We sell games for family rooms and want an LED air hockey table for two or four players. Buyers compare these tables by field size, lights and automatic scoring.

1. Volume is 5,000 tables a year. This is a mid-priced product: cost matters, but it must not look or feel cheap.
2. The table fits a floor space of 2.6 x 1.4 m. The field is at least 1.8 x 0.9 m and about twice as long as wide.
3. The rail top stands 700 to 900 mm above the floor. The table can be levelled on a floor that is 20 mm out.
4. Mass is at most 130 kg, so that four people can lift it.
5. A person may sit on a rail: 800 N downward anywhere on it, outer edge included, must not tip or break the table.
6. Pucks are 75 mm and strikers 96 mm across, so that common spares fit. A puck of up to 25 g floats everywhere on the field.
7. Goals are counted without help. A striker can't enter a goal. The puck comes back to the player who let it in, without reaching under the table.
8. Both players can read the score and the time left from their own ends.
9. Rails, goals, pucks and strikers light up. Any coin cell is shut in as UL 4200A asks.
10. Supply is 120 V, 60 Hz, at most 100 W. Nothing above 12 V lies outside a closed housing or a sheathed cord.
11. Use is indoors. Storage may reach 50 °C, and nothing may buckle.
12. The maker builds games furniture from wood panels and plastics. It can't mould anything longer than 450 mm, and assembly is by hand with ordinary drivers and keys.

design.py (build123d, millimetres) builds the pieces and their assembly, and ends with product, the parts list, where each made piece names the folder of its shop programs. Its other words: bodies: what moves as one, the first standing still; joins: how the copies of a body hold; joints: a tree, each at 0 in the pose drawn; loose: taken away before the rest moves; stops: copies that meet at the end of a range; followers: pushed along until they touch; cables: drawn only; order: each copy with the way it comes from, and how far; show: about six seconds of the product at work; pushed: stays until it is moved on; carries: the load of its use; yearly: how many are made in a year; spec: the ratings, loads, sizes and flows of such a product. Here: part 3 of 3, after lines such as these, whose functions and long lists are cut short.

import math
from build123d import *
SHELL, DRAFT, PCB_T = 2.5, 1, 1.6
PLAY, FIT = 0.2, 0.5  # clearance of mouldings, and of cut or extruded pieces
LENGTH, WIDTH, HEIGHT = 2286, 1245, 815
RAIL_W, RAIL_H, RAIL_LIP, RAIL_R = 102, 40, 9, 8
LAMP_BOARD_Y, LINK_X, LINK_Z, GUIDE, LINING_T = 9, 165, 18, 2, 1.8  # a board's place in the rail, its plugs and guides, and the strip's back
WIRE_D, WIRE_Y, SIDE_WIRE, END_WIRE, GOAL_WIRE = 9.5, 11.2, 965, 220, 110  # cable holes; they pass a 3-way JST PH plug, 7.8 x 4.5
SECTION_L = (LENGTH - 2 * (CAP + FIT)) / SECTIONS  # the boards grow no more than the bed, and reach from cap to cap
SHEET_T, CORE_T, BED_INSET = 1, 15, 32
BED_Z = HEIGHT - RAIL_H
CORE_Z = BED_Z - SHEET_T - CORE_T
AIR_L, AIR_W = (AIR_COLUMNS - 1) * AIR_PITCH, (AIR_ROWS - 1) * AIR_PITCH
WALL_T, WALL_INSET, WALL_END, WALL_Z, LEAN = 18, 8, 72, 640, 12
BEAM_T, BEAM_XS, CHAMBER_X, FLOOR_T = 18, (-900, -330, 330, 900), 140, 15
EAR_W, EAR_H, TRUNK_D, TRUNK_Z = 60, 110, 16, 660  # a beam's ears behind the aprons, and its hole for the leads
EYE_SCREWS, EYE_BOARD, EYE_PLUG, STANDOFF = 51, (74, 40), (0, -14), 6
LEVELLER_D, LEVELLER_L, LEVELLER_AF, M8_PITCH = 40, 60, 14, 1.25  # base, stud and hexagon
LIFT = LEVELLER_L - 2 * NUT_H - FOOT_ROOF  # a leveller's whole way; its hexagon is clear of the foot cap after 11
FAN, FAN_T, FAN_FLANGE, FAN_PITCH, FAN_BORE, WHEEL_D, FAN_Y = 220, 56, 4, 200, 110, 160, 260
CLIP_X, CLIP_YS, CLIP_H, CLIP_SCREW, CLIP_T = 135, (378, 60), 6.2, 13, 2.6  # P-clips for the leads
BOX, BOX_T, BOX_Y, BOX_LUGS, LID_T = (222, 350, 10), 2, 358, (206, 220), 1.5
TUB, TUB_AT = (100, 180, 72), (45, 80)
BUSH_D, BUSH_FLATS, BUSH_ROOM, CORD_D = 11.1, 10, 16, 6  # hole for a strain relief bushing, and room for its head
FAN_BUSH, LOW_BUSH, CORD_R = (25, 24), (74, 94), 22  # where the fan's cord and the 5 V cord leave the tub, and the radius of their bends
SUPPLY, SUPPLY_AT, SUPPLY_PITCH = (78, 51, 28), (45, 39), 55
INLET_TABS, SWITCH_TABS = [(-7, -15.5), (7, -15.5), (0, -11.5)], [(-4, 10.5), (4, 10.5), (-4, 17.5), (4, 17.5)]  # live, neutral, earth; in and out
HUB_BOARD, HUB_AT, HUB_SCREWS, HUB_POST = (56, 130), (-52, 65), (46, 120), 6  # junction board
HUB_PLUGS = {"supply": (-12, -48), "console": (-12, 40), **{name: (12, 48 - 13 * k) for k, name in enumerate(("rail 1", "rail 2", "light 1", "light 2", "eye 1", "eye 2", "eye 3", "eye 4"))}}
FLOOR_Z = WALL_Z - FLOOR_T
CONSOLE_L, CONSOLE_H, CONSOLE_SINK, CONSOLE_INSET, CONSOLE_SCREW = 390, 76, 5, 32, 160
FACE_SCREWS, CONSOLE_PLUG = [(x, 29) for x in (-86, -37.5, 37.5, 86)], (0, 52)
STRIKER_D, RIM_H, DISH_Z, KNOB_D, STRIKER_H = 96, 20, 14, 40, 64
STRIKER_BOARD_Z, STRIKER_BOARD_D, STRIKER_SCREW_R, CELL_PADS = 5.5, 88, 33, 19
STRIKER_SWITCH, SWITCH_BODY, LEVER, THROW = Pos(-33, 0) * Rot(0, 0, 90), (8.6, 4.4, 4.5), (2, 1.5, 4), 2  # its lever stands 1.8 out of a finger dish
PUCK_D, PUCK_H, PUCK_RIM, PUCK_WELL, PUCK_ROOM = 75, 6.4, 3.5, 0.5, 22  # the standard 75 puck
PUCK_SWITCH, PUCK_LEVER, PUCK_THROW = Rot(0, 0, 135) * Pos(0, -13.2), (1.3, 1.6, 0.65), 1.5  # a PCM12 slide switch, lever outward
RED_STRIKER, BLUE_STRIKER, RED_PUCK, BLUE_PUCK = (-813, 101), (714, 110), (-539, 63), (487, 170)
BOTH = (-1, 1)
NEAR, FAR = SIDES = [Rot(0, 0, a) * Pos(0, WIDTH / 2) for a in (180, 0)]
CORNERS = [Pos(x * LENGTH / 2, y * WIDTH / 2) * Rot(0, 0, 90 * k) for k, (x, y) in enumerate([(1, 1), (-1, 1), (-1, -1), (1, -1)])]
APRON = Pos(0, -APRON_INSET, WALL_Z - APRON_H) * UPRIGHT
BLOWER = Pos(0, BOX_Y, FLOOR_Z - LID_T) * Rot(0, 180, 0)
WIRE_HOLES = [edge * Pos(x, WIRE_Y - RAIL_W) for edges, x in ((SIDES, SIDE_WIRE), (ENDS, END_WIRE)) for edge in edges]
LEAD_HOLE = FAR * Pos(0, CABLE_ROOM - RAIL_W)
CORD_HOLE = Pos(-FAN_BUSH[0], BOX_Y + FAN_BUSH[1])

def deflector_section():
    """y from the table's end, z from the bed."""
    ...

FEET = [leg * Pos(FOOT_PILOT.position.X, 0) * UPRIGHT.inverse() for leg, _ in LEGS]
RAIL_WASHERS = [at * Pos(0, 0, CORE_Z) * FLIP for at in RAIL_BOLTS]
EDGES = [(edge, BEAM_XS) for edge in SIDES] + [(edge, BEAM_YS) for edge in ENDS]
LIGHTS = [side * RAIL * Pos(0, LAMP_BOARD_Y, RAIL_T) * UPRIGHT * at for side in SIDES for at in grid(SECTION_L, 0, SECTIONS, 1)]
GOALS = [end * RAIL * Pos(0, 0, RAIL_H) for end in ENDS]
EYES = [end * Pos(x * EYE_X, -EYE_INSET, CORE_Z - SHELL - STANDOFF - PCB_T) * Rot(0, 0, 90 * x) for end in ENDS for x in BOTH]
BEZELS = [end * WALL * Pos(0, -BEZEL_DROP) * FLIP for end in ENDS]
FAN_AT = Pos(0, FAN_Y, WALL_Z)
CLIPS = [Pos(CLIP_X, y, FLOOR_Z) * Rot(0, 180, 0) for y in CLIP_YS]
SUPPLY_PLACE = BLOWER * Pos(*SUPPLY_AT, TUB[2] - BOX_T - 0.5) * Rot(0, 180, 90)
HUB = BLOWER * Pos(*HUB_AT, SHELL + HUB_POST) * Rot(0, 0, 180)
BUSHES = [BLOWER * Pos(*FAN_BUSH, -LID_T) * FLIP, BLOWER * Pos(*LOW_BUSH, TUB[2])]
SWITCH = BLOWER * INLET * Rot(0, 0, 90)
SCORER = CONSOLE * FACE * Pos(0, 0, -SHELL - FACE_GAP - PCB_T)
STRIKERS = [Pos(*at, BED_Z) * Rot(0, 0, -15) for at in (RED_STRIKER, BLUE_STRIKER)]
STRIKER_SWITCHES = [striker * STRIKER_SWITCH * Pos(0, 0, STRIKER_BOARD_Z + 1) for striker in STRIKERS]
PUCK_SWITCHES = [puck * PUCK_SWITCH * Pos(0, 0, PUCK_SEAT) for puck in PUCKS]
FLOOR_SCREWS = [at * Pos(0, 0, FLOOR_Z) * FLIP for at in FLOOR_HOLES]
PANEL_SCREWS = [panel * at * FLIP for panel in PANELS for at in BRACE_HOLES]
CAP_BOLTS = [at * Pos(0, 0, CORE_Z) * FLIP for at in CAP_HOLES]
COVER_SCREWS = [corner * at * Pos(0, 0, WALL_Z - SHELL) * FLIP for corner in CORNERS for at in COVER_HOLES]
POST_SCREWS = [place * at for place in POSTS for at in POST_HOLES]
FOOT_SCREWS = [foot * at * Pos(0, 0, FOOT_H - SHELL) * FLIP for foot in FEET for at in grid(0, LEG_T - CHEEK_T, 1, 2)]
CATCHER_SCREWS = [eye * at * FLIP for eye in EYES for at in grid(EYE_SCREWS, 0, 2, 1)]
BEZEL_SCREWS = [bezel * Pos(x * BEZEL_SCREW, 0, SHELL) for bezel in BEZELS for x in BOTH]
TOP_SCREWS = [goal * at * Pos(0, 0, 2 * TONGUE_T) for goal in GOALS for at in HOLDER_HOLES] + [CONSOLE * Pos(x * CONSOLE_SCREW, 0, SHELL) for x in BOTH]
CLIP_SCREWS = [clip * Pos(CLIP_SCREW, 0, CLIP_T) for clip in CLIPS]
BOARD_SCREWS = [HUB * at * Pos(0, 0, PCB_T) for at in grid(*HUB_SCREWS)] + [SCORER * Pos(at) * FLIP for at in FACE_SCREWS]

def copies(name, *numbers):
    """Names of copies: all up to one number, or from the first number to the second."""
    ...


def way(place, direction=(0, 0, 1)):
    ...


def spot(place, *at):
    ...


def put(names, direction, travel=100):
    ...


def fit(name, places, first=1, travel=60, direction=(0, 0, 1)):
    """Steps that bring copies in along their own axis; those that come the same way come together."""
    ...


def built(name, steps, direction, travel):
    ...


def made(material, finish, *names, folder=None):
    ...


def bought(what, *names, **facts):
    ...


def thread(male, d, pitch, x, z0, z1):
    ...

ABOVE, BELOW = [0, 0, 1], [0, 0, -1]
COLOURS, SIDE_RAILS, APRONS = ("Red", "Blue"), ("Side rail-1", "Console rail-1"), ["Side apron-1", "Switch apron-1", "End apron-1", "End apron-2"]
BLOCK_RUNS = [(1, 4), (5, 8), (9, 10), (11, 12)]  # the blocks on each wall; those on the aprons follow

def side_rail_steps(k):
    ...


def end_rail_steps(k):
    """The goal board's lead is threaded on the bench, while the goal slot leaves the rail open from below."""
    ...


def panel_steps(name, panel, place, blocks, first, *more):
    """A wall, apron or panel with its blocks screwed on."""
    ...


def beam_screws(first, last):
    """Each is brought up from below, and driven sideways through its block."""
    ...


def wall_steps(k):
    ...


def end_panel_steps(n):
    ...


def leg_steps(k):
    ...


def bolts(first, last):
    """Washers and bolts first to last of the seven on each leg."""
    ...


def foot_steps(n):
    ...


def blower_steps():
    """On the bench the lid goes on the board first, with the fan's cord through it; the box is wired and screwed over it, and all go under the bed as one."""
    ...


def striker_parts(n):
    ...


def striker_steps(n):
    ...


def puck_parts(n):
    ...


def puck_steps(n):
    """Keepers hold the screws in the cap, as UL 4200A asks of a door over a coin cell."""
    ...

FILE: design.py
def switch_joints(n):
    """The striker's lever; the puck's slider, and the lever that it pushes."""
    colour, striker, puck = COLOURS[n - 1].lower(), STRIKER_SWITCHES[n - 1], PUCK_SWITCHES[n - 1]
    return [{"name": f"{colour} {on} {part}", "type": "slide", "on": f"{colour} {on}", "moves": f"{colour} {on} {part}", "at": spot(place, 0, 0, 0), "axis": way(place, (1, 0, 0)), "range": ends}
            for on, part, place, ends in (("striker", "lever", striker, [0, THROW]), ("puck", "slider", puck, [0, PUCK_THROW + PLAY]), ("puck", "lever", puck, [-PLAY / 2, PUCK_THROW + PLAY / 2]))]


SWING = (Vector(RED_PUCK) - Vector(RED_STRIKER)).normalized()
SHOT = Vector(1, 0, 0).rotate(Axis.Z, -5)
REACH, FIELD_X, FIELD_Y = (STRIKER_D + PUCK_D) / 2, LENGTH / 2 - RAIL_W, WIDTH / 2 - RAIL_W
GAP = (Vector(RED_PUCK) - Vector(RED_STRIKER)).length - REACH
*_, (NOSE_Y, NOSE_Z), (FOOT_Y, FOOT_Z) = deflector_section()

SCORED_X = LENGTH / 2 + NOSE_Y + (FOOT_Y - NOSE_Y) * (NOSE_Z - PUCK_H) / (NOSE_Z - FOOT_Z) - (PUCK_D / 2 - 0.3)
SLIDES = [  # body, its shell, where it lies, direction, range, and what stops it at each end
    ("red striker", "Red striker shell-1", RED_STRIKER, SWING, ((STRIKER_D / 2 - FIELD_X - RED_STRIKER[0]) / SWING.X, GAP), ("End rail-1", "Red puck body-1")),
    ("red puck", "Red puck body-1", RED_PUCK, SHOT, (-GAP - 0.8, (SCORED_X - RED_PUCK[0]) / SHOT.X), ("Red striker shell-1", "Goal deflector-2")),
    *[(f"blue {what}", shell, at, Vector(0, 1, 0), (d / 2 - FIELD_Y - at[1], FIELD_Y - d / 2 - at[1]), SIDE_RAILS)
      for what, shell, at, d in (("striker", "Blue striker shell-1", BLUE_STRIKER, STRIKER_D), ("puck", "Blue puck body-1", BLUE_PUCK, PUCK_D))]]


def cable(d, colour, *points, body="table"):
    """Each point is a place, or a pair of place and heading."""
    at, given = zip(*[p if len(p) == 2 else (Vector(p), None) for p in points])
    ways = [sum(((b - a).normalized() for a, b in zip(at[max(k - 1, 0):k + 1], at[max(k, 1):k + 2])), Vector()).normalized() for k in range(len(at))]
    return {"d": d, "finish": colour + " plastic", "through": [[body, list(p), list(w if heading is None else heading)] for p, w, heading in zip(at, ways, given)]}


def lead(plug, *points):
    """A low-voltage lead: from its plug on the junction board through the clips, and through the cross beams to its end of the table."""
    k = list(HUB_PLUGS).index(plug) - 1
    u, v = 2.3 * (k % 3 - 1), 2.3 * (k // 3 - 1)  # its place in the bundle
    z, side = FLOOR_Z - CLIP_H + v, math.copysign(1, points[0][0])
    route = [(BOX[0] / 2 + u, BOX_Y + HUB_AT[1], z - 25)]
    route += [(CLIP_X + u, y + dy, z) for y in CLIP_YS[:1 if plug == "console" else 2] for dy in (18, 7, -7, -18)]
    if plug != "console":
        route += [(side * 180, u, z), *[(side * (x + dx), u, TRUNK_Z + v) for x in BEAM_XS[2:] for dx in (-30, 0, 30)], (side * SIDE_WIRE, math.copysign(150, points[0][1]), WALL_Z)]
    return cable(2.6, "black", spot(HUB, *HUB_PLUGS[plug], PCB_T), spot(HUB, *HUB_PLUGS[plug], 22), *route, *points)


def rising(hole, top):
    """Up through a hole in the bed."""
    return [spot(hole, 0, 0, z) for z in (CORE_Z - 50, CORE_Z - 5, BED_Z + 4, top)]


def terminal(k, above=0):
    """The power supply's terminals: live, neutral, earth, minus, plus."""
    return spot(SUPPLY_PLACE, SUPPLY[0] / 2 - 7, 7.62 * (k - 2) - 3.45, SUPPLY[2] - 13 + above)


def cord(bush, x=0, y=0):
    """Outward through a bushing."""
    return [spot(bush, x, y, z) for z in (-12, -4, 4)]


def elbow(before, corner, after):
    """A cord's right-angled bend round a corner: its start, middle and end, each with its heading."""
    a, b = (Vector(corner) - Vector(before)).normalized(), (Vector(after) - Vector(corner)).normalized()
    centre = Vector(corner) + (b - a) * CORD_R
    return [(centre + out.normalized() * CORD_R, heading.normalized()) for out, heading in ((-b, a), (a - b, a + b), (a, b))]


MAINS = ("black", "white", "green")
FAN_ENTRY, LOOP_Z = spot(FAN_AT, 0, WHEEL_D / 2 + 12, FAN_T / 2), TUB[2] + 12 + CORD_R  # the 5 V cord's loop stays behind the apron
FAN_LEAD = [*elbow(spot(CORD_HOLE, 0, 0, WALL_Z), spot(CORD_HOLE, 0, 0, WALL_Z + FAN_T / 2), FAN_ENTRY), FAN_ENTRY]
LOOP = [spot(BUSHES[1], 0, 0, 0), spot(BLOWER, *LOW_BUSH, LOOP_Z), spot(HUB, *HUB_PLUGS["supply"], LOOP_Z - SHELL - HUB_POST), spot(HUB, *HUB_PLUGS["supply"], 14)]
LOW_LEAD = [*elbow(*LOOP[:3]), *elbow(*LOOP[1:]), LOOP[3]]
CABLES = [  # a low-voltage lead is drawn as one line, without its cores and plugs
    *[cable(1.8, colour, spot(SWITCH, *a, -32), spot(SWITCH, *a, -41), spot(SWITCH, *b, -41), spot(SWITCH, *b, -32)) for colour, a, b in zip(MAINS[:2], INLET_TABS, SWITCH_TABS)],
    *[cable(1.8, colour, spot(SWITCH, *tab, -32), spot(SWITCH, *tab, -50), terminal(k, 18), terminal(k)) for k, (colour, tab) in enumerate(zip(MAINS, SWITCH_TABS[2:] + INLET_TABS[2:]))],
    cable(CORD_D, "black", *cord(BUSHES[0]), *FAN_LEAD), cable(CORD_D, "black", *cord(BUSHES[1]), *LOW_LEAD),  # the sheaths over the cores that follow
    *[cable(1.8, colour, terminal(k), terminal(k, 22), *cord(BUSHES[0], 1.8 * (k - 1)), *FAN_LEAD) for k, colour in enumerate(MAINS)],
    *[cable(1.8, colour, terminal(k), terminal(k, 10), *cord(BUSHES[1], x / 2), *LOW_LEAD, spot(HUB, HUB_PLUGS["supply"][0] + x, HUB_PLUGS["supply"][1], PCB_T))
      for k, colour, x in ((3, "black", 2), (4, "red", -2))],
    lead("console", *[(CHAMBER_X + x, y, FLOOR_Z - CLIP_H) for x, y in ((5, 335), (32, 360), (32, 430))], (CHAMBER_X + 25, 480, WALL_Z + 20), *rising(LEAD_HOLE, HEIGHT),
         spot(SCORER, *CONSOLE_PLUG, -16), spot(SCORER, *CONSOLE_PLUG, 0)),
    *[lead(f"rail {k + 1}", *[spot(side, SIDE_WIRE, y, FLOOR_Z - 5) for y in (-260, -190)], *rising(WIRE_HOLES[k], BED_Z + 12), spot(LIGHTS[5 * k + 4], LINK_X, LINK_Z, -1)) for k, side in enumerate(SIDES)],
    # All rail boards are alike, so the last of each chain has an output socket that stays empty.
    *[cable(2, "white", spot(a, LINK_X, LINK_Z, -1), spot(a, SECTION_L / 2, LINK_Z, -6), spot(b, -LINK_X, LINK_Z, -1)) for k in (0, 5) for a, b in zip(LIGHTS[k:k + 4], LIGHTS[k + 1:])],
    *[lead(f"light {k + 1}", *rising(WIRE_HOLES[k + 2], BED_Z + 12), spot(goal, END_WIRE - 20, WIRE_Y, -14), spot(goal, GOAL_WIRE + 15, WIRE_Y, -14),
           spot(goal, GOAL_WIRE, WIRE_Y, -5), spot(goal, GOAL_WIRE, WIRE_Y, 0)) for k, goal in enumerate(GOALS)],
    *[lead(f"eye {k + 1}", spot(eye, *EYE_PLUG, -85), spot(eye, *EYE_PLUG, 0)) for k, eye in enumerate(EYES)],
    *[cable(1, colour, spot(striker, 13.3, y, STRIKER_BOARD_Z + 2.5), spot(striker, 16, y, STRIKER_BOARD_Z + 2.8), spot(striker, CELL_PADS, y, STRIKER_BOARD_Z + 1), body=f"{name.lower()} striker")
      for name, striker in zip(COLOURS, STRIKERS) for colour, y in (("red", 1.8), ("black", -1.8))]]

FAN_NAME, INLET_NAME = "flat centrifugal mains fan 220 x 220 x 56, 115 V 50 W, 220 m3/h, 300 Pa, with thermal cut-out", "IEC appliance inlet with switch and fuse, C14, 10 A, snap-in, 2 mm"
LEVELLER_NAME = "levelling foot, fixed base M8 x 60, base 40, 200 kg"
STRIKER_SWITCH_NAME, PUCK_SWITCH_NAME = "upright slide switch SPDT OS102011MS2Q, 8.6 x 4.4, 2 mm travel", "surface-mount slide switch SPDT PCM12, 6.7 x 2.6 x 1.4, 1.5 mm travel, side lever"
BLACK, SILVER = "#1c1c1e", "#bdb9bf"
product = {
    "name": "LED air hockey table",
    "yearly": 5000,
    "pieces": {
        **made("PVC", "#d2cfd4 gloss plastic", "Playing sheet"),
        **made("MDF", "MDF", "Bed core", "Chamber floor"),
        **made("plywood", "plywood", "Cross beam", "Long beam", "Chamber wall", "Panel bracket", "Support board"),
        **made("pine", "pine", "Block"),
        **made("MDF", SILVER + " paint", "Side wall", "End wall"),
        **made("MDF", "#99959d paint", "Side panel", "End panel"),
        **made("MDF", BLACK + " paint", "Side apron", "Switch apron", "End apron", "Outer cheek", "Inner cheek", "Leg edge"),
        **made("PVC", BLACK + " plastic", "Side rail", "Console rail", "End rail"),
        **made("aluminium 6063-T6", BLACK + " paint", "Corner post"),
        **made("PVC", "#99959d plastic", "Leg trim"),
        **made("acrylic", "#e4ecff led diffuser", "Light strip"),
        **made("ABS", BLACK + " plastic", "Corner cap", "Corner cover", "Lens holder", "Goal deflector", "Puck catcher", "Bezel", "Foot cap"),
        **made("ABS", "white plastic", "Puck slider"),
        **made("ABS V0", BLACK + " plastic", "Blower box"),
        **made("PC V0", BLACK + " plastic", "Box lid"),
        **made("ABS", "#a9a9ae plastic", "Console housing"),
        **made("PC", "#3a2c2e translucent plastic", "Console face"),
        **made("silicone", "grey rubber", "Keypad"),
        **made("PC", "#e8403a translucent plastic", "Red goal lens", folder="goal_lens"),
        **made("PC", "#5a4cf0 translucent plastic", "Blue goal lens", folder="goal_lens"),
        **made("PC", "#e8231f translucent plastic", "Red striker shell", folder="striker_shell"),
        **made("PC", "#1456e8 translucent plastic", "Blue striker shell", folder="striker_shell"),
        **made("PC", "#f08c88 translucent plastic", "Red puck body", folder="puck_body"),
        **made("PC", "#8c92f0 translucent plastic", "Blue puck body", folder="puck_body"),
        **made("PC", "clear", "Puck cap", "Striker base"),
        **made("felt", "black felt", "Felt pad"),
        **made("FR4", "FR4", "Rail board", "Goal board", "Sensor board", "Junction board", "Console board", "Striker board", "Red puck board", "Blue puck board"),
        **bought(FAN_NAME, "Blower housing", material="pbt and steel", finish="black plastic", grams=1100),
        **bought(FAN_NAME, "Blower wheel", material="steel hub with pa6 blades", finish="dark grey plastic", grams=600),
        **bought("self-adhesive foam strip 6 x 4.5, 2120 long", "Chamber seal", material="foam", finish="black foam", grams=8),
        **bought("self-adhesive foam strip 6 x 4.5, 410 long", "Fan gasket", material="foam", finish="black foam", grams=1.5),
        **bought("nylon P-clip 10 mm, 10 wide, M4, black", "Cable clip", material="pa6", finish="black plastic", grams=0.85),
        **bought("enclosed power supply 5 V 25 W, 5 A, 78 x 51 x 28", "Power supply", material="aluminium", finish="aluminium", grams=170,
                 threads=[thread(False, 3, 0.5, x * SUPPLY_PITCH / 2, 0, 2) for x in BOTH]),
        **bought(INLET_NAME, "Mains inlet", material="pa6", finish="black plastic", grams=27),
        **bought(INLET_NAME, "Switch rocker", material="pc", finish="red plastic", grams=1.5),
        **bought("lithium polymer pouch cell 301525, 3.7 V, 90 mAh, with protection board", "Pouch cell", material="foil pouch, lithium polymer", finish="silver foil", grams=2.5),
        **bought("lithium coin and small cell CR2016, 3 V, 0.085 Ah", "Coin cell", material="nickel steel can with filling", finish="steel", grams=1.7),
        **bought("surface-mount retainer clip for a CR2016 cell, 25 x 5 x 1.85", "Cell clip", material="phosphor bronze", finish="nickel", grams=0.3, flexible=True),
        **bought(STRIKER_SWITCH_NAME, "Striker switch", material="zinc steel", finish="zinc steel", grams=0.37),
        **bought(STRIKER_SWITCH_NAME, "Striker lever", material="pom", finish="black plastic", grams=0.04),
        **bought(PUCK_SWITCH_NAME, "Puck switch", material="zinc steel", finish="zinc steel", grams=0.08),
        **bought(PUCK_SWITCH_NAME, "Puck lever", material="pa6", finish="black plastic", grams=0.01),
        **bought("strain relief bushing, hole 11.1 x 10, round cord 6", "Cord bushing", material="pa6", finish="black plastic", grams=1.17),
        **bought(LEVELLER_NAME, "Leveller stud", material="zinc steel", finish="zinc steel", grams=24, threads=[thread(True, 8, M8_PITCH, 0, 0, LEVELLER_L)]),
        **bought(LEVELLER_NAME, "Leveller base", material="pa6", finish="black plastic", grams=6.1),
        **bought("tee nut M8 x 11, four prongs, steel", "Tee nut", material="mild steel", finish="zinc steel", grams=6.1, threads=[thread(False, 8, M8_PITCH, 0, -9.5, 1.5)]),
        **bought("T-slot nut for profile, slot 8, M8, drop-in with ball, steel", "Rail nut", material="mild steel", finish="zinc steel", grams=12.6, threads=[thread(False, 8, M8_PITCH, 0, 1.2, -6.4)]),
        **bought("ISO4032 M8", "Foot nut", "Stop nut"),
        **bought("large or penny washer ISO7093 M8, 24 x 2, zinc steel", "Base washer", "Rail washer", material="mild steel", finish="zinc steel", grams=6.2),
        **bought("ISO7380 M8x35", "Base bolt"), **bought("ISO7380 M8x25", "Rail bolt"), **bought("ISO7045 M3x4", "Supply screw"),
        **bought("WOOD 4x40", "Block screw", "Panel screw"), **bought("WOOD 4x45", "Beam screw", "Floor screw"),
        **bought("TAPPING 4.2x32", "Cap screw"), **bought("TAPPING 3.5x16", "Fan screw", "Box screw", "Deflector screw"), **bought("TAPPING 3.5x22", "Catcher screw"),
        **bought("TAPPING 3.5x19", "Cover screw", "Foot screw"), **bought("TAPPING 3.5x13", "Post screw", "Clip screw"),
        **bought("TAPPING 2.9x13", "Bezel screw", "Top screw", finish="blackened steel"),
        **bought("TAPPING 2.2x6.5", "Board screw"), **bought("TAPPING 2.2x8", "Striker screw"),
        **bought("INSERT M2x2.5", "Puck insert"),
        **bought("nylon retaining washer for M2, 4 x 0.3", "Screw keeper", material="pa6", finish="white plastic", grams=0.01),
        **bought("wafer-head machine screw M2 x 3.5, cross recess", "Puck screw", material="steel", finish="zinc steel", threads=[thread(True, 2, 0.4, 0, 0, -3.5)]),
    },
    "bodies": {"table": [], "rotor": ["Blower wheel-1"], "rocker": ["Switch rocker-1"],
               "red striker": striker_parts(1), "blue striker": striker_parts(2), "red puck": puck_parts(1), "blue puck": puck_parts(2),
               **{f"{colour.lower()} {part.lower()}": [f"{part}-{n}"] for n, colour in enumerate(COLOURS, 1) for part in ("Striker lever", "Puck slider", "Puck lever")},
               **{f"leveller {n}": [f"Leveller stud-{n}", f"Leveller base-{n}", f"Stop nut-{n}"] for n in range(1, 5)}},

    "joins": [
        *[["Bed core-1", name, "glue"] for name in ["Playing sheet-1", *copies("Cross beam", 4), *copies("Long beam", 2), *copies("Chamber wall", 2)]],
        *[[beam, name, "glue"] for beam in copies("Long beam", 2) for name in [*copies("Cross beam", 4), *copies("Chamber wall", 2), *copies("End wall", 2)]],
        *[[beam, name, "glue"] for beam in copies("Cross beam", 4) for name in copies("Side wall", 2)],
        *[[f"Leg edge-{k}", f"{name} cheek-{(k + 1) // 2}", "glue"] for k in range(1, 9) for name in ("Inner", "Outer")],
        *[[f"Leg trim-{k}", f"Leg edge-{2 * k}", "glue"] for k in range(1, 5)],
        *[[name, f"End panel-{(k + 1) // 2}", "glue"] for k in range(1, 5) for name in (f"Panel bracket-{k}", f"Block-{24 + k}")],
        *[join for n in (1, 2) for join in ([f"Felt pad-{n}", f"Striker base-{n}", "glue"], [f"Striker switch-{n}", f"Striker board-{n}", "solder"], [f"Puck switch-{n}", f"{COLOURS[n - 1]} puck board-1", "solder"],
                                            [f"Cell clip-{n}", f"{COLOURS[n - 1]} puck board-1", "solder"], [f"Cell clip-{n}", f"Coin cell-{n}", "clamp"])],
        *[[f"{name}-{n}", f"{under}-{n}", "glue"] for n in (1, 2) for name, under in (("Goal board", "End rail"), ("Pouch cell", "Striker board"))],  # double-sided tape
        *[[f"Puck insert-{k}", f"{COLOURS[(k - 1) // 2]} puck body-1", "press"] for k in range(1, 5)],  # knurled, and melted in hot
        *[[f"{name}-{k}", f"{host}-{k}", "press"] for k in range(1, 5) for name, host in (("Foot nut", "Foot cap"), ("Screw keeper", "Puck screw"))],
        *[[f"Stop nut-{k}", f"Leveller stud-{k}", "glue"] for k in range(1, 5)],  # threadlocking adhesive
        *[[name, "Chamber floor-1", "glue"] for name in ("Chamber seal-1", "Fan gasket-1")],
        *[[f"Light strip-{n}", name, "glue"] for n, name in enumerate(SIDE_RAILS, 1)],  # cement is run in at the middle lamp hole; strip and rail grow alike
        ["Console face-1", "Console housing-1", "glue"], ["Mains inlet-1", "Blower box-1", "snap"], ["Cord bushing-1", "Box lid-1", "snap"], ["Cord bushing-2", "Blower box-1", "snap"]],
    "joints": [
        {"name": "fan", "type": "hinge", "on": "table", "moves": "rotor", "at": spot(FAN_AT, 0, 0, 0), "axis": BELOW},
        {"name": "switch", "type": "hinge", "on": "table", "moves": "rocker", "at": spot(SWITCH, 0, 14, 2), "axis": way(SWITCH, (0, 1, 0)), "range": [0, 18]},
        *[{"name": body, "type": "slide", "on": "table", "moves": body, "at": [*at, BED_Z], "axis": list(axis), "range": list(ends), "loose": True} for body, _, at, axis, ends, _ in SLIDES],
        *switch_joints(1), *switch_joints(2),
        *[{"name": f"leveller {n}", "type": "screw", "on": "table", "moves": f"leveller {n}", "at": spot(foot, 0, 0, 0), "axis": BELOW, "pitch": M8_PITCH, "range": [0, 360 * LIFT / M8_PITCH]}
          for n, foot in enumerate(FEET, 1)]],
    "stops": [*[{"joint": body, "at": end, "between": [shell, stop]} for body, shell, _, _, ends, stops in SLIDES for end, stop in zip(ends, stops)],
              *[{"joint": f"{colour.lower()} puck slider", "at": end, "between": [f"Puck slider-{n}", f"Puck cap-{n}"]} for n, colour in enumerate(COLOURS, 1) for end in (0, PUCK_THROW + PLAY)],
              *[{"joint": f"leveller {n}", "at": end, "between": [f"{part}-{n}", f"{stop}-{n}"]} for n in range(1, 5)
                for end, part, stop in ((0, "Leveller base", "Foot nut"), (360 * LIFT / M8_PITCH, "Stop nut", "Foot cap"))]],
    "followers": [{"joint": f"{colour.lower()} puck lever", "between": [f"Puck lever-{n}", f"Puck slider-{n}"], "pushed": True} for n, colour in enumerate(COLOURS, 1)],
    "cables": CABLES,
    "order": [
        {"put": ["Bed core-1"]}, put("Playing sheet-1", ABOVE),
        put(copies("Cross beam", 4), BELOW), put(copies("Long beam", 2), BELOW, 250), put(copies("Chamber wall", 2), BELOW, 250),
        *blower_steps(), *fit("Floor screw", FLOOR_SCREWS),
        put(copies("Puck catcher", 2), BELOW), put(copies("Sensor board", 4), BELOW), *fit("Catcher screw", CATCHER_SCREWS),
        *[step for k in range(4) for step in wall_steps(k)], *beam_screws(1, 12),
        *side_rail_steps(0), *side_rail_steps(1), *end_rail_steps(0), *end_rail_steps(1), *fit("Rail washer", RAIL_WASHERS), *fit("Rail bolt", RAIL_WASHERS),
        put(copies("Corner cap", 4), ABOVE), *fit("Cap screw", CAP_BOLTS),
        *fit("Corner cover", CORNERS, direction=(1, 1, 0)), *fit("Cover screw", COVER_SCREWS),
        *fit("Bezel", BEZELS), *fit("Bezel screw", BEZEL_SCREWS), *fit("Cable clip", CLIPS), *fit("Clip screw", CLIP_SCREWS),
        *[step for k in range(4) for step in leg_steps(k)], *bolts(1, 3),
        *built("leg panels", [{"put": ["Side panel-1"]}, put(copies("Support board", 2), [0, 1, 0]), put("Side panel-2", [0, 1, 0]), *fit("Panel screw", PANEL_SCREWS)], BELOW, 550), *bolts(4, 5),
        *end_panel_steps(1), *end_panel_steps(2), *bolts(6, 7),
        *[step for n in range(1, 5) for step in foot_steps(n)], *fit("Foot screw", FOOT_SCREWS),
        *[step for k, (edge, _) in enumerate(EDGES) for step in (panel_steps(f"apron {k + 1}", APRONS[k], edge * APRON, BLOCK_RUNS[k], 12), put(f"@apron {k + 1}", BELOW, 150))],
        *beam_screws(13, 24), put(copies("Corner post", 4), BELOW, 150), *fit("Post screw", POST_SCREWS, travel=20),
        put(["Red goal lens-1", "Blue goal lens-1"], ABOVE), put(copies("Lens holder", 2), ABOVE),
        *built("console", [{"put": ["Console housing-1"]},
                           *built("scorer", [{"put": ["Console face-1"]}, put("Keypad-1", way(SCORER, BELOW)), put("Console board-1", way(SCORER, BELOW)), *fit("Board screw", BOARD_SCREWS[4:], 5)],
                                  way(SCORER, (0, -1, 0)), 80)], ABOVE, 100), *fit("Top screw", TOP_SCREWS),
        *striker_steps(1), *striker_steps(2), *puck_steps(1), *puck_steps(2)],
    "show": [
        {"move": {"switch": 18, "fan": 360, **{f"{colour.lower()} {part}": throw for colour in COLOURS for part, throw in (("striker lever", THROW), ("puck slider", PUCK_THROW + PLAY))}}, "seconds": 0.6},
        {"light": True, "seconds": 0.6},
        {"move": {"red striker": -150, "blue striker": -180, "blue puck": 150, "fan": 1080}, "seconds": 1.2},
        {"move": {"red striker": GAP, "blue striker": 20, "fan": 1440}, "seconds": 0.6},
        {"move": {"red puck": SLIDES[1][4][1], "blue puck": 0, "fan": 2520}, "seconds": 1.8, "steady": True},
        {"move": {"red striker": 0, "blue striker": -150, "fan": 3240}, "seconds": 1.2}],
    "carries": [{"on": ["Side rail-1"], "newtons": 800}],
    "spec": {"size": [LENGTH, WIDTH, HEIGHT + CONSOLE_H], "grams": 125000, "volts": 120, "watts": 75,
             "flows": [{"of": "air", "bar": 0.002, "in": spot(FAN_AT, 0, 0, -FLOOR_T - 20), "out": [AIR_L / 2, AIR_W / 2, BED_Z - SHEET_T / 2]}]},
}
